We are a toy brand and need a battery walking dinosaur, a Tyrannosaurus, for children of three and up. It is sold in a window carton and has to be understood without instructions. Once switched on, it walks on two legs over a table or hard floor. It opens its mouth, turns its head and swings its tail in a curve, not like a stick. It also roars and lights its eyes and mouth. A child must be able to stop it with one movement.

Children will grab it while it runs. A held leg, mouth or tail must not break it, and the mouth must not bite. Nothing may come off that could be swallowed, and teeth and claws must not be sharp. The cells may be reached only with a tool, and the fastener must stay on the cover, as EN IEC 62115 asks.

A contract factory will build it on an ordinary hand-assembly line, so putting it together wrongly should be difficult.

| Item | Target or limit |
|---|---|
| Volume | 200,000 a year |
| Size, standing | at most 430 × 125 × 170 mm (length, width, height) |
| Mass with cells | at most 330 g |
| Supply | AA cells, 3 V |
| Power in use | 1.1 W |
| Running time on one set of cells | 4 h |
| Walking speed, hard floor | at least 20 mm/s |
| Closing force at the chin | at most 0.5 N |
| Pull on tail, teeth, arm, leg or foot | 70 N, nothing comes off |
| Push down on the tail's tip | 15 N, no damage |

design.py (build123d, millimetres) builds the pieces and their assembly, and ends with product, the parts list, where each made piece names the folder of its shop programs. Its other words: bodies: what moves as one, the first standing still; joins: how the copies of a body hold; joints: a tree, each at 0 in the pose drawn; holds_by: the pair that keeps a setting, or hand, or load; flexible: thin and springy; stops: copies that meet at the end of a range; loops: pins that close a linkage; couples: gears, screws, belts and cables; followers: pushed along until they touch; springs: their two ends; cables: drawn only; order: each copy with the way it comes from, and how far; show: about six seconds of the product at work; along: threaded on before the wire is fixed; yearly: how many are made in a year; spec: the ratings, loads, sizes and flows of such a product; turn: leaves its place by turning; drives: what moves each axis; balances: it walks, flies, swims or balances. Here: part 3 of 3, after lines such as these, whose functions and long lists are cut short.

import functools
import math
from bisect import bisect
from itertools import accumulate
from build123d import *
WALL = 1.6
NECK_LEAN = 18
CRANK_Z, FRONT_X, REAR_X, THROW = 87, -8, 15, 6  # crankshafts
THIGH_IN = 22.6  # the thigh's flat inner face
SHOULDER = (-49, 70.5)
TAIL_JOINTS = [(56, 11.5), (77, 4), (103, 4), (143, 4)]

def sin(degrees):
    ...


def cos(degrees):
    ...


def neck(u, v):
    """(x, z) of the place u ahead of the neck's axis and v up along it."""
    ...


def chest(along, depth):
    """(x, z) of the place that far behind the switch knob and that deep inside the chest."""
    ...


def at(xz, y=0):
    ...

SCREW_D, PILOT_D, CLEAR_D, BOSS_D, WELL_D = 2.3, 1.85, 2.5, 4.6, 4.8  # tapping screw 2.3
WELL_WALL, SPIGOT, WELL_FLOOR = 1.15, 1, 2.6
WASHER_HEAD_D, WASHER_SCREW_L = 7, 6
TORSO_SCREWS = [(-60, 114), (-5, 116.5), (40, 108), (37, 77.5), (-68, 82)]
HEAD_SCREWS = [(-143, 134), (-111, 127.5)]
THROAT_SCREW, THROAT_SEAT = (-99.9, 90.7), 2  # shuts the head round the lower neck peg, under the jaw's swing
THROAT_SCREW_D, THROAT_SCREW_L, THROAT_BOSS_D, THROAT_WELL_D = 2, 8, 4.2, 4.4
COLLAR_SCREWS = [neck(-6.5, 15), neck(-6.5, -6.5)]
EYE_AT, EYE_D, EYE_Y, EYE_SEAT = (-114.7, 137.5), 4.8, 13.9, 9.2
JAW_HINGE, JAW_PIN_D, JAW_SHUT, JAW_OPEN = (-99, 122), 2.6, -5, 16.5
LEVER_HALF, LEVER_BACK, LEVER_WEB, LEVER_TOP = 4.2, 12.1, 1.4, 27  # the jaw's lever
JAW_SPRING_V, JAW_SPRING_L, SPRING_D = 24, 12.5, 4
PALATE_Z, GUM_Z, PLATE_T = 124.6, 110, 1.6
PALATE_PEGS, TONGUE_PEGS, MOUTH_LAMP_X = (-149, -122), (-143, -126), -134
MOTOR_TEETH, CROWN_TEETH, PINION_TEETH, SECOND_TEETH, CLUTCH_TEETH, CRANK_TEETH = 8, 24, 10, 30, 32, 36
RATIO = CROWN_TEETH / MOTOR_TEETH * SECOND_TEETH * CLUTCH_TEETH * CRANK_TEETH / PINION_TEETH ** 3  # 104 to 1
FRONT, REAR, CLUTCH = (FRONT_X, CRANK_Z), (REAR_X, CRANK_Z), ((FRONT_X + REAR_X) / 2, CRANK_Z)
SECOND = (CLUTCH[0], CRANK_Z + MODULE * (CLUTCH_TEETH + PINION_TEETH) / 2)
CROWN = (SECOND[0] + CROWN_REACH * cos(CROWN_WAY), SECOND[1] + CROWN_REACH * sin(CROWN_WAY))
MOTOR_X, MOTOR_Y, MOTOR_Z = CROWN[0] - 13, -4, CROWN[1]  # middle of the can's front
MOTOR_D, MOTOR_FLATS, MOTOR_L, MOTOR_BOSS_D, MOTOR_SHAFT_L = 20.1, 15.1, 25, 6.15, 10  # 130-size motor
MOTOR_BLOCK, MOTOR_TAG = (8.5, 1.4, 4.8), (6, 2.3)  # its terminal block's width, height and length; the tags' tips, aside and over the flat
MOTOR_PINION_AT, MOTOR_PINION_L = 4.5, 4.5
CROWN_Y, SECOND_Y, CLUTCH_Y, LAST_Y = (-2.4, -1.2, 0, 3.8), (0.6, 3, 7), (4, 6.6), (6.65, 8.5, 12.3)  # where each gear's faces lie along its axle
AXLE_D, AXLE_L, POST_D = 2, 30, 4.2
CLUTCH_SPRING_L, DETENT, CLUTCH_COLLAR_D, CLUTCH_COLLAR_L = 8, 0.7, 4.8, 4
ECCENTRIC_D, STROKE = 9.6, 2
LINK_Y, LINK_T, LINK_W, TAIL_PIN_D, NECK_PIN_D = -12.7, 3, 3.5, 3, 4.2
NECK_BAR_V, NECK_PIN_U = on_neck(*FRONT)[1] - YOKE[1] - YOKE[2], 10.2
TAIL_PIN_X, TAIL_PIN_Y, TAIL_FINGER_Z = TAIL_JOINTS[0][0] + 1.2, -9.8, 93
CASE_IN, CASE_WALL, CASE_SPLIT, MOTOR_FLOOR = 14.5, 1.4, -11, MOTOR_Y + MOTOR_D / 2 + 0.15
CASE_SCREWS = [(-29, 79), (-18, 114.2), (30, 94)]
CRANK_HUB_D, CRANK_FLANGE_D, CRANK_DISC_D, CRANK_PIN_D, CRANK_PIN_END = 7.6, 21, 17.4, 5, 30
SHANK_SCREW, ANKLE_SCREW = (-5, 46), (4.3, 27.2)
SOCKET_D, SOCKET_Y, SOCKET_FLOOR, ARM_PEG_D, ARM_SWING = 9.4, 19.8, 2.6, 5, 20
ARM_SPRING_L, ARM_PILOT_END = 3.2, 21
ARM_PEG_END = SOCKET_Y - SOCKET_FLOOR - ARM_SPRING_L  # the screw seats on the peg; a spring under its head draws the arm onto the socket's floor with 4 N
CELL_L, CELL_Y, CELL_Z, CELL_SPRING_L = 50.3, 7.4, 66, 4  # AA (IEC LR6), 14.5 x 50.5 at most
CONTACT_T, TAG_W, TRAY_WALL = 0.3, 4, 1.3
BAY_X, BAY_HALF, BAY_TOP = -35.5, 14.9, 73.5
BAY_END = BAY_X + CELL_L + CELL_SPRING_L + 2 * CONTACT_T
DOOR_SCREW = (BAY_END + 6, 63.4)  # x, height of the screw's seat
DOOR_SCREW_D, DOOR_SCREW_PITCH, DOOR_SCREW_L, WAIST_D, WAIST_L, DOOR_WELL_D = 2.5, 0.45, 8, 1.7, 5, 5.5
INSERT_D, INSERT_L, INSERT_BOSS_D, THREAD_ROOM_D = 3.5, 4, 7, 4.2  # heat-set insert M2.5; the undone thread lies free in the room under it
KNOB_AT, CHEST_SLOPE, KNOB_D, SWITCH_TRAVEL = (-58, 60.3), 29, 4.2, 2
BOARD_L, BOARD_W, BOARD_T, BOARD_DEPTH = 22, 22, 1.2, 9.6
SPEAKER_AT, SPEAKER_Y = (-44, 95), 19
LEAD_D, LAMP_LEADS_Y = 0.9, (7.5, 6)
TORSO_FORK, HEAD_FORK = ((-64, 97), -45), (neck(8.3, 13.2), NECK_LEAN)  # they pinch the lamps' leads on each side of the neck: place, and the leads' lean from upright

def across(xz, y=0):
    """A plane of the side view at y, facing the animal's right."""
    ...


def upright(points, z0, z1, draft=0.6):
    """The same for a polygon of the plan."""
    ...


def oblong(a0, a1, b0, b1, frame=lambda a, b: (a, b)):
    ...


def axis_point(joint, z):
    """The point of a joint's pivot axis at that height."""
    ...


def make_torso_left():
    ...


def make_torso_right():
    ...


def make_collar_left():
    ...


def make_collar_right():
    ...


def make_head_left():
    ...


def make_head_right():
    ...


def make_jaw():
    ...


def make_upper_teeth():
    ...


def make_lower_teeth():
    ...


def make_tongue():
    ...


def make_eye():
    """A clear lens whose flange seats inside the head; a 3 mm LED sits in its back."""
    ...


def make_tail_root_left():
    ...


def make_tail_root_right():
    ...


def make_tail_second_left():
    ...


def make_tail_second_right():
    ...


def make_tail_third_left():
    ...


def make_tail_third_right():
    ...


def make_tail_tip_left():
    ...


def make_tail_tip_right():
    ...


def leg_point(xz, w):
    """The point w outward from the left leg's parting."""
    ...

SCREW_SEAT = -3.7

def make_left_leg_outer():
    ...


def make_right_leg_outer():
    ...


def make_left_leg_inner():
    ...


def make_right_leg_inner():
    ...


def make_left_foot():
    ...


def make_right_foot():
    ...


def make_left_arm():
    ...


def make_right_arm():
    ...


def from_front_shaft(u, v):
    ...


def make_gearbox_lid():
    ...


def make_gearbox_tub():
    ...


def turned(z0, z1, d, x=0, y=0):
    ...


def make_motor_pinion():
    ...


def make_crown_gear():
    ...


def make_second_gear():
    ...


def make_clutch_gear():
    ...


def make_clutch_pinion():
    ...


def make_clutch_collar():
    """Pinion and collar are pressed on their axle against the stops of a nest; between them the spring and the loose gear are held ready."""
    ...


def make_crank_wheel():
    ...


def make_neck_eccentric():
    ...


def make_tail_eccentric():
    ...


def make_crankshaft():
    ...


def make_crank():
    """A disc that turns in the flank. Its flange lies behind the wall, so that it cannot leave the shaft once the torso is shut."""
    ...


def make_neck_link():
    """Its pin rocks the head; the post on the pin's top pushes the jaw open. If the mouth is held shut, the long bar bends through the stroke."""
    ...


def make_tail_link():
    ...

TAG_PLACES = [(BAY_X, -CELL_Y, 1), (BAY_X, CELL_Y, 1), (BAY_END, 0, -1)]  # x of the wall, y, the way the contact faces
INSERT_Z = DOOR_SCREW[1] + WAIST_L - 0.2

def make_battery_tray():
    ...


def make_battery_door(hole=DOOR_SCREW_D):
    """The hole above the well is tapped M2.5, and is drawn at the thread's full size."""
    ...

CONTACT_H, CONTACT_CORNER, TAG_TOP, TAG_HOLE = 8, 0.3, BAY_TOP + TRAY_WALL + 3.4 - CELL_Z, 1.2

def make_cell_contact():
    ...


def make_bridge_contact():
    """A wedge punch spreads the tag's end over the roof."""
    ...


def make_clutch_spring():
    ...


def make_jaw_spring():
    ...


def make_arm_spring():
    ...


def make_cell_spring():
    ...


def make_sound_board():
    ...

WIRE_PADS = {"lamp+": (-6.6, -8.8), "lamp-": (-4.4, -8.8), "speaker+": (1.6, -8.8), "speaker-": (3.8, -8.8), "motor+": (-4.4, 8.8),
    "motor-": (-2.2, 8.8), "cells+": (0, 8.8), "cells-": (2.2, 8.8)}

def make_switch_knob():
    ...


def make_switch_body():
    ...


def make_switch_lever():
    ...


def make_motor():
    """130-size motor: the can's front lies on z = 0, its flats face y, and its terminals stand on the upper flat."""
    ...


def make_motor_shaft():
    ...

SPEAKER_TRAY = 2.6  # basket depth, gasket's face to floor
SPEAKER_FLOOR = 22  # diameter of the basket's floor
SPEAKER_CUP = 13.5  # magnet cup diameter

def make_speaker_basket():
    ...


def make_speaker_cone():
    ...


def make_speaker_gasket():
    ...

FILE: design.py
def make_speaker_terminals():
    wide = (SPEAKER_FLOOR - SPEAKER_CUP) / 2 - 0.6
    with BuildPart() as terminals:
        with Locations((0, -(SPEAKER_FLOOR + SPEAKER_CUP) / 4, -SPEAKER_TRAY - 0.5)):
            Box(SPEAKER_CUP * 0.38, wide, 0.6, align=(Align.CENTER, Align.CENTER, Align.MAX))
        with Locations((-SPEAKER_CUP * 0.1, -(SPEAKER_FLOOR + SPEAKER_CUP) / 4, -SPEAKER_TRAY - 1.1),
            (SPEAKER_CUP * 0.1, -(SPEAKER_FLOOR + SPEAKER_CUP) / 4, -SPEAKER_TRAY - 1.1)):
            Cylinder(min(wide, SPEAKER_CUP * 0.2) * 0.4, 0.2, align=(Align.CENTER, Align.CENTER, Align.MAX))  # solder
    return terminals.part


def make_lamp(d, high):
    with BuildPart() as lamp:
        add([turned(0, 1, d + 0.8), turned(1, high, d)])
        fillet(lamp.edges().group_by(Axis.Z)[-1], d / 2 - 0.05)
        with Locations((-1.25, 0, -2), (1.25, 0, -2)):
            Box(0.5, 0.5, 4)
    return lamp.part


def make_cell():
    with BuildPart() as cell:
        add(turned(0, CELL_L - 1.2, 14.3))
        chamfer(cell.edges().filter_by(GeomType.CIRCLE), 0.45)
        add(turned(CELL_L - 1.2, CELL_L, 5.1))
    return cell.part


def make_axle():
    with BuildPart() as axle:
        add(turned(0, AXLE_L, AXLE_D))
        chamfer(axle.edges().filter_by(GeomType.CIRCLE), 0.2)
    return axle.part


def cross_recess(top):
    return [upright(oblong(-a, a, -b, b), top - 1, top + 1, 0) for a, b in ((1.2, 0.275), (0.275, 1.2))]


def make_screw(length, washer=0, d=SCREW_D):
    """A pan-head tapping screw; the head bears on z = 0."""
    rim, high = round(1.9 * d, 1) / 2, 0.83 * d
    with BuildPart() as screw:
        with BuildSketch(Plane.XZ):
            Polygon((0, -length), (0.11 * d, -length), (d / 2, 0.8 * d - length), (d / 2, 0), (rim, 0), (rim, 0.48 * d), (0.64 * d, high), (0, high), align=None)
        revolve(axis=Axis.Z)
        if washer:
            add(turned(0, 0.6, washer))
        add(cross_recess(high), mode=Mode.SUBTRACT)
    return screw.part


def make_door_screw():
    """Captive pan-head screw M2.5, waisted between head and thread."""
    r, waist = DOOR_SCREW_D / 2, WAIST_D / 2
    with BuildPart() as screw:
        with BuildSketch(Plane.XZ):
            Polygon((0, -DOOR_SCREW_L), (r - 0.3, -DOOR_SCREW_L), (r, 0.3 - DOOR_SCREW_L), (r, -WAIST_L), (waist, -WAIST_L), (waist, 0), (2.5, 0),
                (2.5, 0.9), (1.45, 2.1), (0, 2.1), align=None)
        revolve(axis=Axis.Z)
        add(cross_recess(2.1), mode=Mode.SUBTRACT)
    return screw.part


def make_door_insert():
    with BuildPart() as insert:
        add(turned(-INSERT_L, 0, INSERT_D))
        add(turned(-INSERT_L, 0, DOOR_SCREW_D), mode=Mode.SUBTRACT)
    return insert.part


# ---------------------------------------------------------------- where the pieces stand
def meshed(a, teeth_a, phase_a, b, teeth_b):
    """The angle at which the gear at b puts a gap against the teeth of the gear at a."""
    way = math.degrees(math.atan2(a[1] - b[1], b[0] - a[0]))
    return (way + 180 + ((way - phase_a) * teeth_a + 180) / teeth_b) % (360 / teeth_b)


PHASES = {"last": meshed(FRONT, CRANK_TEETH, 0, CLUTCH, PINION_TEETH), "crown": 0}
PHASES["second"] = meshed(CROWN, PINION_TEETH, PHASES["crown"], SECOND, SECOND_TEETH)
PHASES["clutch"] = meshed(SECOND, PINION_TEETH, PHASES["second"], CLUTCH, CLUTCH_TEETH)


def on_axle(xz, angle=0, y=0):
    return Location(across(xz, y)) * Rot(0, 0, angle)


def pointing(point, way, x_dir=None):
    """A place whose z points that way."""
    return Location(Plane(point, x_dir=x_dir, z_dir=way))


def stride(side):
    return side * THROW


def leg_screw(xz, side):
    x, y, z = leg_point(xz, SCREW_SEAT)
    return pointing((x + stride(side), -side * y, z), (0, -side, 0))


ON_MOTOR = pointing((MOTOR_X, MOTOR_Y, MOTOR_Z), (1, 0, 0), (0, 1, 0))
ON_SPEAKER = pointing(at(SPEAKER_AT, SPEAKER_Y), (0, 1, 0), (-1, 0, 0))
CHEST_OUT, CHEST_BACK = (-sin(CHEST_SLOPE), 0, -cos(CHEST_SLOPE)), (cos(CHEST_SLOPE), 0, -sin(CHEST_SLOPE))
ON_BOARD = pointing(at(chest(0, BOARD_DEPTH + BOARD_T)), CHEST_OUT, CHEST_BACK)
NECK_AHEAD, NECK_UP = (-cos(NECK_LEAN), 0, sin(NECK_LEAN)), (sin(NECK_LEAN), 0, cos(NECK_LEAN))
JAW_SPRING_ENDS = [at(neck(LEVER_BACK + LEVER_WEB + u, JAW_SPRING_V)) for u in (0, JAW_SPRING_L)]
CELL_START, CELL_END = BAY_X + CONTACT_T, BAY_END - CONTACT_T

if __name__ == "__main__":
    here = Location()
    crank, wheel, shaft, eye, cell, axle = make_crank(), make_crank_wheel(), make_crankshaft(), make_eye(), make_cell(), make_axle()
    screw, washer_screw, eye_lamp, cell_contact, cell_spring = make_screw(8), make_screw(WASHER_SCREW_L, WASHER_HEAD_D), make_lamp(3,
        5.15), make_cell_contact(), make_cell_spring()
    assembly = Compound(children=[
        here * make_torso_left(),  # Torso left-1
        here * make_torso_right(),  # Torso right-1
        here * make_collar_left(),  # Collar left-1
        here * make_collar_right(),  # Collar right-1
        here * make_head_left(),  # Head left-1
        here * make_head_right(),  # Head right-1
        here * make_jaw(),  # Jaw-1
        here * make_upper_teeth(),  # Upper teeth-1
        here * make_lower_teeth(),  # Lower teeth-1
        here * make_tongue(),  # Tongue-1
        *[pointing(at(EYE_AT, side * EYE_SEAT), (0, side, 0)) * eye for side in (-1, 1)],  # Eye
        *[pointing(at(EYE_AT, side * (EYE_SEAT - 2)), (0, side, 0), (1, 0, 0)) * eye_lamp for side in (-1, 1)],  # Eye lamp
        pointing((MOUTH_LAMP_X, 0, PALATE_Z + PLATE_T + 1), (0, 0, -1), (0, 1, 0)) * make_lamp(5, 8.6),  # Mouth lamp-1
        pointing(JAW_SPRING_ENDS[0], NECK_AHEAD) * make_jaw_spring(),  # Jaw spring-1
        here * make_tail_root_left(),  # Tail root left-1
        here * make_tail_root_right(),  # Tail root right-1
        here * make_tail_second_left(),  # Tail second left-1
        here * make_tail_second_right(),  # Tail second right-1
        here * make_tail_third_left(),  # Tail third left-1
        here * make_tail_third_right(),  # Tail third right-1
        here * make_tail_tip_left(),  # Tail tip left-1
        here * make_tail_tip_right(),  # Tail tip right-1
        Pos(stride(-1), 0, 0) * make_left_leg_outer(),  # Left leg outer-1
        Pos(stride(-1), 0, 0) * make_left_leg_inner(),  # Left leg inner-1
        Pos(stride(-1), 0, 0) * make_left_foot(),  # Left foot-1
        Pos(stride(1), 0, 0) * make_right_leg_outer(),  # Right leg outer-1
        Pos(stride(1), 0, 0) * make_right_leg_inner(),  # Right leg inner-1
        Pos(stride(1), 0, 0) * make_right_foot(),  # Right foot-1
        here * make_left_arm(),  # Left arm-1
        here * make_right_arm(),  # Right arm-1
        *[pointing(at(SHOULDER, side * ARM_PEG_END), (0, side, 0)) * make_arm_spring() for side in (-1, 1)],  # Arm spring
        here * make_gearbox_lid(),  # Gearbox lid-1
        here * make_gearbox_tub(),  # Gearbox tub-1
        ON_MOTOR * make_motor(),  # Motor-1
        ON_MOTOR * make_motor_shaft(),  # Motor shaft-1
        ON_MOTOR * Location((0, 0, MOTOR_PINION_AT), (0, 0, 180 / MOTOR_TEETH)) * make_motor_pinion(),  # Motor pinion-1
        on_axle(CROWN, PHASES["crown"]) * make_crown_gear(),  # Crown gear-1
        on_axle(SECOND, PHASES["second"]) * make_second_gear(),  # Second gear-1
        on_axle(CLUTCH, PHASES["clutch"]) * make_clutch_gear(),  # Clutch gear-1
        on_axle(CLUTCH, PHASES["last"]) * make_clutch_pinion(),  # Clutch pinion-1
        on_axle(CLUTCH, 0, CLUTCH_Y[0] - CLUTCH_SPRING_L) * make_clutch_spring(),  # Clutch spring-1
        on_axle(CLUTCH, 0, CLUTCH_Y[0] - CLUTCH_SPRING_L) * make_clutch_collar(),  # Clutch collar-1
        *[on_axle(p, 0, -AXLE_L / 2) * axle for p in (CROWN, SECOND, CLUTCH)],  # Axle
        *[on_axle(p) * shaft for p in (FRONT, REAR)],  # Crankshaft
        *[on_axle(p) * wheel for p in (FRONT, REAR)],  # Crank wheel
        on_axle(FRONT) * make_neck_eccentric(),  # Neck eccentric-1
        on_axle(REAR) * make_tail_eccentric(),  # Tail eccentric-1
        *[pointing(at(p), (0, side, 0), (side, 0, 0)) * crank for side in (-1, 1) for p in (FRONT, REAR)],  # Crank
        here * make_neck_link(),  # Neck link-1
        here * make_tail_link(),  # Tail link-1
        here * make_battery_tray(),  # Battery tray-1
        here * make_battery_door(),  # Battery door-1
        *[pointing((x, y, CELL_Z), (way, 0, 0), (0, way, 0)) * cell_contact for x, y, way in TAG_PLACES[:2]],  # Cell contact
        pointing((BAY_END, 0, CELL_Z), (-1, 0, 0), (0, -1, 0)) * make_bridge_contact(),  # Bridge contact-1
        *[pointing((x, side * CELL_Y, CELL_Z), (side, 0, 0)) * cell_spring for x, side in ((CELL_END, -1), (CELL_START, 1))],  # Cell spring
        *[pointing((x + side * CELL_SPRING_L, side * CELL_Y, CELL_Z), (side, 0, 0)) * cell for x, side in ((CELL_END, -1), (CELL_START, 1))],  # Cell
        ON_BOARD * make_sound_board(),  # Sound board-1
        ON_BOARD * Pos(0, 0, BOARD_T) * make_switch_body(),  # Switch-1
        ON_BOARD * Pos(-SWITCH_TRAVEL / 2, 0, BOARD_T) * make_switch_lever(),  # Switch lever-1
        ON_BOARD * Pos(-SWITCH_TRAVEL / 2, 0, 0) * make_switch_knob(),  # Switch knob-1
        ON_SPEAKER * make_speaker_basket(),  # Speaker basket-1
        ON_SPEAKER * make_speaker_cone(),  # Speaker cone-1
        ON_SPEAKER * make_speaker_gasket(),  # Speaker gasket-1
        ON_SPEAKER * make_speaker_terminals(),  # Speaker terminals-1
        *[pointing(at(p, WELL_FLOOR), (0, 1, 0)) * screw for p in TORSO_SCREWS],  # Torso screw
        *[pointing(at(p, WELL_FLOOR), (0, 1, 0)) * screw for p in HEAD_SCREWS],  # Head screw
        *[pointing(at(p, WELL_FLOOR), (0, 1, 0)) * screw for p in COLLAR_SCREWS],  # Collar screw
        *[pointing(at(p, CASE_SPLIT - 1.6), (0, -1, 0)) * screw for p in CASE_SCREWS],  # Gearbox screw
        *[leg_screw(p, side) * screw for side in (-1, 1) for p in (SHANK_SCREW, ANKLE_SCREW)],  # Leg screw
        pointing(at(THROAT_SCREW, THROAT_SEAT), (0, 1, 0)) * make_screw(THROAT_SCREW_L, 0, THROAT_SCREW_D),  # Throat screw-1
        pointing(at(DOOR_SCREW), (0, 0, -1)) * make_door_screw(),  # Door screw-1

        pointing((DOOR_SCREW[0], 0, INSERT_Z), (0, 0, -1)) * make_door_insert(),  # Door insert-1
        *[pointing((x + stride(side), side * CRANK_PIN_END, z), (0, side, 0)) * washer_screw for side in (-1, 1) for x, z in (FRONT, REAR)],  # Crank screw
        *[pointing(at(SHOULDER, side * ARM_PEG_END), (0, -side, 0)) * washer_screw for side in (-1, 1)],  # Arm screw
    ])

OLIVE = "#8c9a36 plastic"
SKIN_PIECES = ["Torso left", "Torso right", "Collar left", "Collar right", "Head left", "Head right", "Jaw", "Battery door",
               *(f"Tail {ring} {hand}" for ring in ("root", "second", "third", "tip") for hand in ("left", "right")),
               *(f"{hand} {part}" for hand in ("Left", "Right") for part in ("leg outer", "leg inner", "foot"))]
MADE = {
    **{name: ("ABS", OLIVE) for name in SKIN_PIECES},
    **{name: ("PC/ABS", OLIVE) for name in ("Head left", "Head right")},  # a 70 N pull puts about 41 MPa on the throat, too much for ABS
    **{name: ("PVC", OLIVE) for name in ("Left arm", "Right arm")},  # a hard compound, which holds the arms' screws; so claws and teeth have round tips
    **{name: ("PVC", "#eee2ac plastic") for name in ("Upper teeth", "Lower teeth")},
    "Tongue": ("PVC", "#c4141c plastic"), "Eye": ("PS", "#4a5058 clear"), "Switch knob": ("ABS", "#e0261c plastic"),
    **{name: ("ABS", "black plastic") for name in ("Gearbox lid", "Gearbox tub", "Battery tray")},
    **{name: ("acetal (POM)", "white plastic") for name in ("Crown gear", "Clutch gear", "Clutch collar", "Crank wheel", "Neck eccentric", "Tail eccentric")},
    "Crank": ("acetal (POM)", OLIVE),
    **{name: ("PA6", "#ece6d2 plastic") for name in ("Motor pinion", "Second gear", "Clutch pinion")},
    **{name: ("PA6-GF30", "black plastic") for name in ("Neck link", "Tail link")},
    "Crankshaft": ("free-cutting steel 11SMnPb30", "zinc steel"),
    **{name: ("brass C260", "nickel") for name in ("Cell contact", "Bridge contact")},
    **{name: ("stainless steel 304", "stainless steel") for name in ("Clutch spring", "Jaw spring", "Arm spring")},
    "Cell spring": ("spring steel", "nickel"), "Sound board": ("FR4", "green"),
}
FINISHED_LATER = {"Bridge contact": {"set": True}, "Battery door": {"threads": [
    {"male": False, "d": DOOR_SCREW_D, "pitch": DOOR_SCREW_PITCH, "from": at(DOOR_SCREW), "to": [DOOR_SCREW[0], 0, DOOR_SCREW[1] + WALL]}]}}
MOTOR_NAME, SWITCH_NAME = "small brushed DC motor 130, 3 V, 8700 rpm, 0.25 A", "slide switch SPDT, 8.6 x 4.4, 2 mm travel, lever 4, 0.1 A"
SPEAKER_NAME = "small loudspeaker 28 x 5, 8 ohm, 0.5 W"
WASHER_SCREW = {"bought": "washer-head tapping screw 2.3 x 6", "material": "steel", "finish": "zinc steel", "grams": 0.45,
    "threads": [{"male": True, "d": SCREW_D, "pitch": -1.035, "from": [0, 0, 0], "to": [0, 0, -WASHER_SCREW_L]}]}
TAIL_SWINGS = [8.2, 11.7, 12.7]  # the hinder rings swing freely until rim meets skin
RINGS = ["root", "second", "third", "tip"]
FROM_LEFT, FROM_RIGHT, FROM_BELOW, FROM_ABOVE, Y = [0, -1, 0], [0, 1, 0], [0, 0, -1], [0, 0, 1], [0, 1, 0]


def copies(name, first, last=None):
    return [f"{name}-{k}" for k in range(first, (last or first) + 1)]


def put(names, way=None, travel=30):
    names = [n if n[0] == "@" or n[-1].isdigit() else n + "-1" for n in ([names] if isinstance(names, str) else names)]
    return {"put": names, **({"from": list(way), "travel": travel} if way else {})}


def pad(name):
    """Where a lead leaves the back of the board."""
    return ["torso", list((ON_BOARD * Pos(*WIRE_PADS[name], 0)).position), [-v for v in CHEST_OUT]]


def lead(colour, *points):
    return {"d": LEAD_D, "finish": f"{colour} plastic",
        "through": [p if isinstance(p[0], str) else ["torso", list(p[0]), list(p[1])] for p in points]}


def in_head(point, way):
    return ["head", list(point), list(way)]


UP, DOWN, AHEAD, BACK = (0, 0, 1), (0, 0, -1), (-1, 0, 0), (1, 0, 0)
TAG_Z, MOUTH_LEG_Z, EYE_LEG_Y = CELL_Z + TAG_TOP, PALATE_Z + PLATE_T + 5, EYE_SEAT - 6
MOTOR_TAG_X, MOTOR_TAG_Z = MOTOR_X - MOTOR_L + MOTOR_BLOCK[2] / 2 - 1, MOTOR_Z + MOTOR_FLATS / 2 + MOTOR_TAG[1] - 0.1
# Supply: two AA cells, 3 V: 0.36 A at work, 0.67 A while the clutch slips (0.9 A on the sound's peaks), and 1.25 A for a moment as the motor starts.
# The plus lead passes a 0.75 A resettable fuse, against shorts, and a 4 A MOSFET; the slide switch, which is the only stop, carries just its gate's 30 uA.
# Switched 3 V feeds the motor (0.25 A, 0.87 A at standstill; red and black leads) and the sound chip, which drives the 8 ohm speaker through one transistor
# (yellow leads) and through another flashes three red LEDs in parallel (20 mA, orange and blue leads through the neck). All leads are soldered.
CABLES = [
    lead("red", ((BAY_X + CONTACT_T / 2, -CELL_Y, TAG_Z), UP), ((-41, -5, 83), (-1, 0.5, 0)), [*pad("cells+")[:2], list(CHEST_OUT)]),
    lead("black", ((BAY_X + CONTACT_T / 2, CELL_Y, TAG_Z), UP), ((-42, 2, 84.5), (-1, -1, 0)), [*pad("cells-")[:2], list(CHEST_OUT)]),
    lead("red", pad("motor+"), ((-55, -7, 92), UP), ((MOTOR_TAG_X, MOTOR_Y - MOTOR_TAG[0], MOTOR_TAG_Z), BACK)),
    lead("black", pad("motor-"), ((-53.5, 1, 92), UP), ((MOTOR_TAG_X, MOTOR_Y + MOTOR_TAG[0], MOTOR_TAG_Z), BACK)),
    lead("yellow", pad("speaker+"), ((SPEAKER_AT[0] - 1.4, SPEAKER_Y - 3.9, SPEAKER_AT[1] - 8.9), Y)),
    lead("yellow", pad("speaker-"), ((SPEAKER_AT[0] + 1.4, SPEAKER_Y - 3.9, SPEAKER_AT[1] - 8.9), Y)),
    *(lead(colour, pad(name), (at(TORSO_FORK[0], y), (-1, 0, 1)), (at(neck(-7, 3), y), NECK_AHEAD), in_head(at(HEAD_FORK[0], y), NECK_UP),
            in_head((-100, y, 128.5), (-1, 0, 0.3)), in_head((-111, y, 132.8), AHEAD), in_head((-127, y / 2, 137), AHEAD),
            in_head((MOUTH_LAMP_X, way * 1.25, MOUTH_LEG_Z), DOWN))
      for colour, name, y, way in zip(("orange", "blue"), ("lamp+", "lamp-"), LAMP_LEADS_Y, (1, -1))),
    *(lead(colour, in_head((MOUTH_LAMP_X, way * 1.25, MOUTH_LEG_Z), UP), in_head((-125, -side * 2, 139 + way), BACK),
            in_head((EYE_AT[0] + way * 1.25, side * EYE_LEG_Y, EYE_AT[1]), (0, side, 0)))
      for colour, way in (("orange", 1), ("blue", -1)) for side in (-1, 1)),
]


def leg_steps(hand, side):
    out, first = (0, side, 0), 1 + (side > 0) * 2
    return [put(f"{hand} leg inner", out, 12), put(copies("Crank screw", first, first + 1), out, 12), put(f"{hand} foot", out, 45),
        put(f"{hand} leg outer", out, 20), put(copies("Leg screw", first, first + 1), (0, -side, 0), 14)]


product = {
    "name": "Battery walking Tyrannosaurus toy",
    "yearly": 200000,
    "pieces": {
        **{name: {"folder": name.lower().replace(" ", "_"), "material": material, "finish": finish, **FINISHED_LATER.get(name, {})}
            for name, (material, finish) in MADE.items()},
        "Motor": {"bought": MOTOR_NAME, "material": "steel", "finish": "zinc steel", "grams": 16.6},
        "Motor shaft": {"bought": MOTOR_NAME, "material": "steel", "finish": "steel", "grams": 0.3},
        "Switch": {"bought": SWITCH_NAME, "material": "zinc steel", "finish": "zinc steel", "grams": 0.4},
        "Switch lever": {"bought": SWITCH_NAME, "material": "pom", "finish": "black plastic", "grams": 0.04},
        "Speaker basket": {"bought": SPEAKER_NAME, "material": "zinc steel", "finish": "zinc steel", "grams": 5.2},
        "Speaker cone": {"bought": SPEAKER_NAME, "material": "paper or polyester film", "finish": "black", "grams": 0.16, "flexible": True},
        "Speaker gasket": {"bought": SPEAKER_NAME, "material": "grey board", "finish": "grey", "grams": 0.08},
        "Speaker terminals": {"bought": SPEAKER_NAME, "material": "epoxy board with solder pads", "finish": "green", "grams": 0.03},
        "Eye lamp": {"bought": "LED 3"}, "Mouth lamp": {"bought": "LED 5"}, "Cell": {"bought": "CELL AA", "grams": 23},
        "Axle": {"bought": f"ISO2338 {AXLE_D}x{AXLE_L}"},
        **{f"{place} screw": {"bought": "TAPPING 2.3x8"} for place in ("Torso", "Head", "Collar", "Gearbox", "Leg")},
        "Throat screw": {"bought": f"TAPPING {THROAT_SCREW_D}x{THROAT_SCREW_L}"},
        "Door screw": {"bought": "captive pan-head screw M2.5 x 8, waisted shank", "material": "steel", "finish": "zinc steel", "grams": 0.45,
            "threads": [{"male": True, "d": DOOR_SCREW_D, "pitch": DOOR_SCREW_PITCH, "from": [0, 0, -WAIST_L], "to": [0, 0, -DOOR_SCREW_L]}]},
        "Door insert": {"bought": f"INSERT M{DOOR_SCREW_D}x{INSERT_L}"},
        "Crank screw": WASHER_SCREW, "Arm screw": WASHER_SCREW,
    },
    "bodies": {
        "torso": ["Torso left-1"],
        "front crank": ["Crankshaft-1", "Crank wheel-1", "Neck eccentric-1", "Crank-1", "Crank-3", "Crank screw-1", "Crank screw-3"],
        "rear crank": ["Crankshaft-2", "Crank wheel-2", "Tail eccentric-1", "Crank-2", "Crank-4", "Crank screw-2", "Crank screw-4"],
        "clutch": ["Clutch gear-1", "Clutch pinion-1", "Axle-3", "Clutch spring-1", "Clutch collar-1"],
        "second gear": ["Second gear-1"], "crown gear": ["Crown gear-1"], "rotor": ["Motor shaft-1", "Motor pinion-1"],
        **{f"{hand.lower()} leg": [f"{hand} leg outer-1", f"{hand} leg inner-1", f"{hand} foot-1", *copies("Leg screw", k, k + 1)]
            for hand, k in (("Left", 1), ("Right", 3))},
        "neck link": ["Neck link-1"], "tail link": ["Tail link-1"],
        "head": ["Head left-1", "Head right-1", "Upper teeth-1", "Mouth lamp-1", *copies("Eye", 1, 2), *copies("Eye lamp", 1, 2),
            *copies("Head screw", 1, 2), "Throat screw-1", "Jaw spring-1"],
        "jaw": ["Jaw-1", "Lower teeth-1", "Tongue-1"],
        **{f"tail {ring}": [f"Tail {ring} left-1", f"Tail {ring} right-1"] for ring in RINGS},
        "left arm": ["Left arm-1", "Arm screw-1"], "right arm": ["Right arm-1", "Arm screw-2"],
        "knob": ["Switch lever-1", "Switch knob-1"],
    },
    "joins": [
        *([f"Tail {ring} left-1", f"Tail {ring} right-1", "glue"] for ring in RINGS),
        *([f"{hand} leg outer-1", f"{hand} leg inner-1", "glue"] for hand in ("Left", "Right")),
        ["Upper teeth-1", "Head left-1", "glue"], ["Mouth lamp-1", "Upper teeth-1", "glue"], ["Lower teeth-1", "Jaw-1", "glue"],
            ["Tongue-1", "Lower teeth-1", "glue"],
        ["Eye-1", "Head left-1", "glue"], ["Eye-2", "Head right-1", "glue"], ["Eye lamp-1", "Eye-1", "glue"], ["Eye lamp-2", "Eye-2", "glue"],
        ["Speaker gasket-1", "Torso right-1", "glue"], ["Switch-1", "Sound board-1", "solder"],
        ["Switch knob-1", "Switch lever-1", "press"],  # its flange also traps it behind the chest's wall
        ["Motor pinion-1", "Motor shaft-1", "press"], ["Clutch pinion-1", "Axle-3", "press"], ["Clutch collar-1", "Axle-3", "press"],
        ["Door insert-1", "Battery tray-1", "press"],
        *([part, f"Crankshaft-{k}", "press"] for k, cam in ((1, "Neck"), (2, "Tail"))
            for part in (f"Crank wheel-{k}", f"{cam} eccentric-1", f"Crank-{k}", f"Crank-{k + 2}")),
        *([contact, "Battery tray-1", "press"] for contact in copies("Cell contact", 1, 2)),  # the leads, soldered through their tags above the roof, keep them from dropping
        ["Bridge contact-1", "Battery tray-1", "stake"],
        ["Cell spring-1", "Bridge contact-1", "solder"], ["Cell spring-2", "Cell contact-2", "solder"],
    ],
    "joints": [
        {"name": "walk", "type": "hinge", "on": "torso", "moves": "front crank", "at": at(FRONT), "axis": FROM_LEFT},
        *({"name": name, "type": "hinge", "on": "torso", "moves": name, "at": at(p), "axis": FROM_LEFT}
            for name, p in (("rear crank", REAR), ("clutch", CLUTCH), ("second gear", SECOND), ("crown gear", CROWN))),
        {"name": "rotor", "type": "hinge", "on": "torso", "moves": "rotor", "at": [MOTOR_X, MOTOR_Y, MOTOR_Z], "axis": BACK},
        *({"name": name, "type": "hinge", "on": "front crank", "moves": name, "at": [FRONT_X + stride(side), side * (THIGH_IN + 2), CRANK_Z],
                "axis": FROM_LEFT} for name, side in (("left leg", -1), ("right leg", 1))),
        {"name": "neck link", "type": "slide", "on": "torso", "moves": "neck link", "at": at(from_front_shaft(20, -6.7), LINK_Y), "axis": NECK_AHEAD,
            "range": [-STROKE, STROKE]},
        {"name": "tail link", "type": "slide", "on": "torso", "moves": "tail link", "at": [REAR_X + 11, LINK_Y, CRANK_Z], "axis": BACK,
            "range": [-STROKE, STROKE]},
        {"name": "neck", "type": "hinge", "on": "torso", "moves": "head", "at": at(neck(0, 0)), "axis": NECK_UP, "range": [-8.6, 9.6]},
        {"name": "jaw", "type": "hinge", "on": "head", "moves": "jaw", "at": at(JAW_HINGE), "axis": FROM_LEFT, "range": [JAW_SHUT, JAW_OPEN]},
        {"name": "tail root", "type": "hinge", "on": "torso", "moves": "tail root", "at": axis_point(TAIL_JOINTS[0], 95), "axis": UP,
            "range": [-11.7, 11.4]},
        *({"name": f"tail {ring}", "type": "hinge", "on": f"tail {before}", "moves": f"tail {ring}", "at": axis_point(joint, 92), "axis": UP,
                "range": [-swing, swing]} for before, ring, joint, swing in zip(RINGS, RINGS[1:], TAIL_JOINTS[1:], TAIL_SWINGS)),
        *({"name": f"{hand.lower()} shoulder", "type": "hinge", "on": "torso", "moves": f"{hand.lower()} arm", "at": at(SHOULDER, side * SOCKET_Y),
                "axis": Y, "range": [-ARM_SWING, ARM_SWING], "holds_by": [f"{hand} arm-1", f"Torso {hand.lower()}-1"]}
            for hand, side in (("Left", -1), ("Right", 1))),
        {"name": "switch", "type": "slide", "on": "torso", "moves": "knob", "at": at(chest(0, 5)), "axis": CHEST_BACK, "range": [0, SWITCH_TRAVEL],
            "holds_by": ["Switch lever-1", "Switch-1"]},
    ],
    "stops": [{"joint": "jaw", "at": JAW_SHUT, "between": ["Jaw-1", "Head right-1"]},
        *({"joint": "switch", "at": end, "between": ["Switch lever-1", "Switch-1"]} for end in (0, SWITCH_TRAVEL)),
              *({"joint": f"{hand.lower()} shoulder", "at": way * ARM_SWING, "between": [f"{hand} arm-1", f"Torso {hand.lower()}-1"]}
                  for hand in ("Left", "Right") for way in (-1, 1))],
    "couples": [
        {"follows": "clutch", "drive": "walk", "ratio": -CRANK_TEETH / PINION_TEETH, "between": ["Clutch pinion-1", "Crank wheel-1"]},
        {"follows": "rear crank", "drive": "clutch", "ratio": -PINION_TEETH / CRANK_TEETH, "between": ["Crank wheel-2", "Clutch pinion-1"]},
        {"follows": "second gear", "drive": "clutch", "ratio": -CLUTCH_TEETH / PINION_TEETH, "between": ["Second gear-1", "Clutch gear-1"]},
        {"follows": "crown gear", "drive": "second gear", "ratio": -SECOND_TEETH / PINION_TEETH, "between": ["Crown gear-1", "Second gear-1"]},
        {"follows": "rotor", "drive": "crown gear", "ratio": -CROWN_TEETH / MOTOR_TEETH, "between": ["Motor pinion-1", "Crown gear-1"]},
    ],
    "loops": [
        *({"between": [name, "rear crank"], "at": [REAR_X + stride(side), side * (THIGH_IN + 2), CRANK_Z], "axis": FROM_LEFT}
            for name, side in (("left leg", -1), ("right leg", 1))),
        {"between": ["neck link", "front crank"], "type": "slot", "at": at(from_front_shaft(0, STROKE), LINK_Y), "axis": Y, "along": NECK_UP},
        {"between": ["tail link", "rear crank"], "type": "slot", "at": [REAR_X, LINK_Y, CRANK_Z + STROKE], "axis": Y, "along": UP},
        {"between": ["head", "neck link"], "type": "slot", "at": at(neck(NECK_PIN_U, 13.5), LINK_Y), "axis": NECK_UP, "along": Y},
        {"between": ["tail root", "tail link"], "type": "slot", "at": [TAIL_PIN_X, TAIL_PIN_Y, TAIL_FINGER_Z + 4], "axis": UP, "along": Y},
    ],
    "followers": [{"joint": "jaw", "between": ["Jaw-1", "Neck link-1"], "toward": -1}],
    "springs": [{"copy": "Jaw spring-1", "from": ["jaw", JAW_SPRING_ENDS[0]], "to": ["head", JAW_SPRING_ENDS[1]]},
                *({"copy": f"Arm spring-{k}", "from": [arm, at(SHOULDER, side * ARM_PEG_END)],
                        "to": ["torso", at(SHOULDER, side * (ARM_PEG_END + ARM_SPRING_L))]}
                    for k, arm, side in ((1, "left arm", -1), (2, "right arm", 1)))],
    # 0.76 mN m at 6400 rpm through 104 to 1 at 60%; the clutch sets the peak
    "drives": [{"joint": "walk", "by": ["Motor-1", "Motor shaft-1"], "rated": 0.047, "peak": 0.11, "speed": round(6400 * 6 / RATIO)}],
    "balances": True,
    "cables": CABLES,
    "order": [
        {"group": "motor", "steps": [put(["Motor", "Motor shaft"]), put("Motor pinion", BACK, 8)]},
        *({"group": f"{cam.lower()} shaft", "steps": [put(f"Crankshaft-{k}"), put(f"{cam} eccentric", FROM_LEFT, 24)]}
            for k, cam in ((1, "Neck"), (2, "Tail"))),
        {"group": "clutch", "steps": [put("Axle-3"), put("Clutch pinion", FROM_RIGHT, 10),
                *(put(f"Clutch {part}", FROM_LEFT, 26) for part in ("gear", "spring", "collar"))]},
        # The lid lies in a nest whose two pins time eccentrics and wheels; the flats on their hubs then set the cranks parallel on each side and opposed between the sides.
        {"group": "gearbox", "steps": [
            put("Gearbox lid"), put(copies("Axle", 1, 2), FROM_RIGHT, 20), put(["Neck link", "Tail link"], FROM_RIGHT, 35),
            put("@neck shaft", FROM_RIGHT, 40), put("@tail shaft", FROM_RIGHT, 40), put("@motor", FROM_RIGHT, 32),
            put("Crown gear", FROM_RIGHT, 28), put("Second gear", FROM_RIGHT, 28), put("@clutch", FROM_RIGHT, 38),
            put(copies("Crank wheel", 1, 2), FROM_RIGHT, 24), put("Gearbox tub", FROM_RIGHT, 36), put(copies("Gearbox screw", 1, 3), FROM_LEFT, 14),
            put(copies("Crank", 1, 2), FROM_LEFT, 10), put(copies("Crank", 3, 4), FROM_RIGHT, 10)]},
        {"group": "bridge", "steps": [put("Bridge contact"), put("Cell spring-1", AHEAD, 5)]},
        {"group": "minus contact", "steps": [put("Cell contact-2"), put("Cell spring-2", BACK, 5)]},
        {"group": "tray", "steps": [put("Battery tray"), put("Door insert", FROM_BELOW, 14), put("Cell contact-1", FROM_BELOW, 24), put("@minus contact", FROM_BELOW, 24),
                put("@bridge", FROM_BELOW, 24)]},
        {"group": "board", "steps": [put("Sound board"), put(["Switch", "Switch lever"], CHEST_OUT, 6), put("Switch knob", CHEST_OUT, 6)]},
        {"group": "left side", "steps": [put("Torso left"), put("Left arm", FROM_LEFT, 16), put("Arm spring-1", FROM_RIGHT, 20), put("Arm screw-1", FROM_RIGHT, 26)]},
        {"group": "tail", "steps": [put("Tail tip left"), put("Tail tip right", FROM_RIGHT, 12),
                *(put(f"Tail {ring} {hand}", way, 18) for ring in ("third", "second")
                    for hand, way in (("left", FROM_LEFT), ("right", FROM_RIGHT)))]},
        {"group": "jaw", "steps": [put("Jaw"), put("Lower teeth", FROM_ABOVE, 12), put("Tongue", FROM_ABOVE, 14)]},
        {"group": "palate", "steps": [put("Upper teeth"), put("Mouth lamp", FROM_ABOVE, 12)]},
        *({"group": f"{hand} skull", "steps": [put(f"Head {hand}"), put(f"Eye-{k}", way, 20), put(f"Eye lamp-{k}", way, 20)]}
            for hand, k, way in (("left", 1, FROM_RIGHT), ("right", 2, FROM_LEFT))),
        # The right halves lie open side up and take the speaker and all leads in their forks; the left halves close over them.
        put("Torso right"), put([f"Speaker {part}" for part in ("basket", "cone", "gasket", "terminals")], FROM_LEFT, 25),
        put("Right arm", FROM_RIGHT, 16), put("Arm spring-2", FROM_LEFT, 20), put("Arm screw-2", FROM_LEFT, 26),
        put("Tail root right", FROM_LEFT, 22), put("@tray", FROM_LEFT, 22), put("@board", FROM_LEFT, 18), put("@gearbox", FROM_LEFT, 50),
        put("@tail", FROM_LEFT, 20), put("Tail root left", FROM_LEFT, 22),
        put("@left side", FROM_LEFT, 32), put(copies("Torso screw", 1, len(TORSO_SCREWS)), FROM_RIGHT, 32),
        put("Collar right", FROM_RIGHT, 28), put("Collar left", FROM_LEFT, 28), put(copies("Collar screw", 1, 2), FROM_RIGHT, 28),
        put("@right skull", FROM_RIGHT, 28), {"put": ["@jaw"], "path": [[0, -2.4, 0], [2 * v for v in NECK_AHEAD], [-50 * v for v in NECK_UP]]},
        put("@palate", FROM_LEFT, 22), put("Jaw spring", FROM_LEFT, 10),
        put("@left skull", FROM_LEFT, 28), put([*copies("Head screw", 1, 2), "Throat screw"], FROM_RIGHT, 28),
        *leg_steps("Right", 1), *leg_steps("Left", -1),
        put("Cell-1", FROM_BELOW, 22), put("Cell-2", FROM_BELOW, 22),
        {"put": ["Battery door-1"], "turn": {"at": [BAY_X, 0, 55], "axis": Y, "angle": 14}, "path": [[3.5, 0, -0.9], [0, 0, -10]]},
        put("Door screw", FROM_BELOW, 16),
    ],
    # The standing foot lifts the body by 6 mm at each step and carries it on at 25 mm/s, and the hinder tail rings swing by their own inertia.
    "show": [
        {"move": {"switch": SWITCH_TRAVEL}, "seconds": 0.4}, {"light": True, "seconds": 0.2},
        *({"move": {"walk": 180 * k, **{f"tail {ring}": 3.5 * (-1) ** k * (k < 8) for ring in RINGS[1:]}}, "seconds": 0.55, "steady": True}
            for k in range(1, 9)),
        {"move": {"left shoulder": 18, "right shoulder": -18}, "seconds": 0.5},
            {"move": {"left shoulder": 0, "right shoulder": 0, "switch": 0}, "seconds": 0.5},
    ],
    "spec": {"size": [380, 100, 150], "grams": 290, "volts": 3, "watts": 1.1, "run_hours": 4,
             "loads": [*({"on": copy, "newtons": 70, "way": way}  # the pull test for toys
                 for copy, way in (("Tail tip left-1", BACK), ("Lower teeth-1", AHEAD), ("Left arm-1", FROM_LEFT), ("Left foot-1", DOWN),
                     ("Left leg outer-1", FROM_LEFT))), {"on": "Tail tip left-1", "newtons": 15, "way": DOWN}]},  # and a child's hand on the tail
}
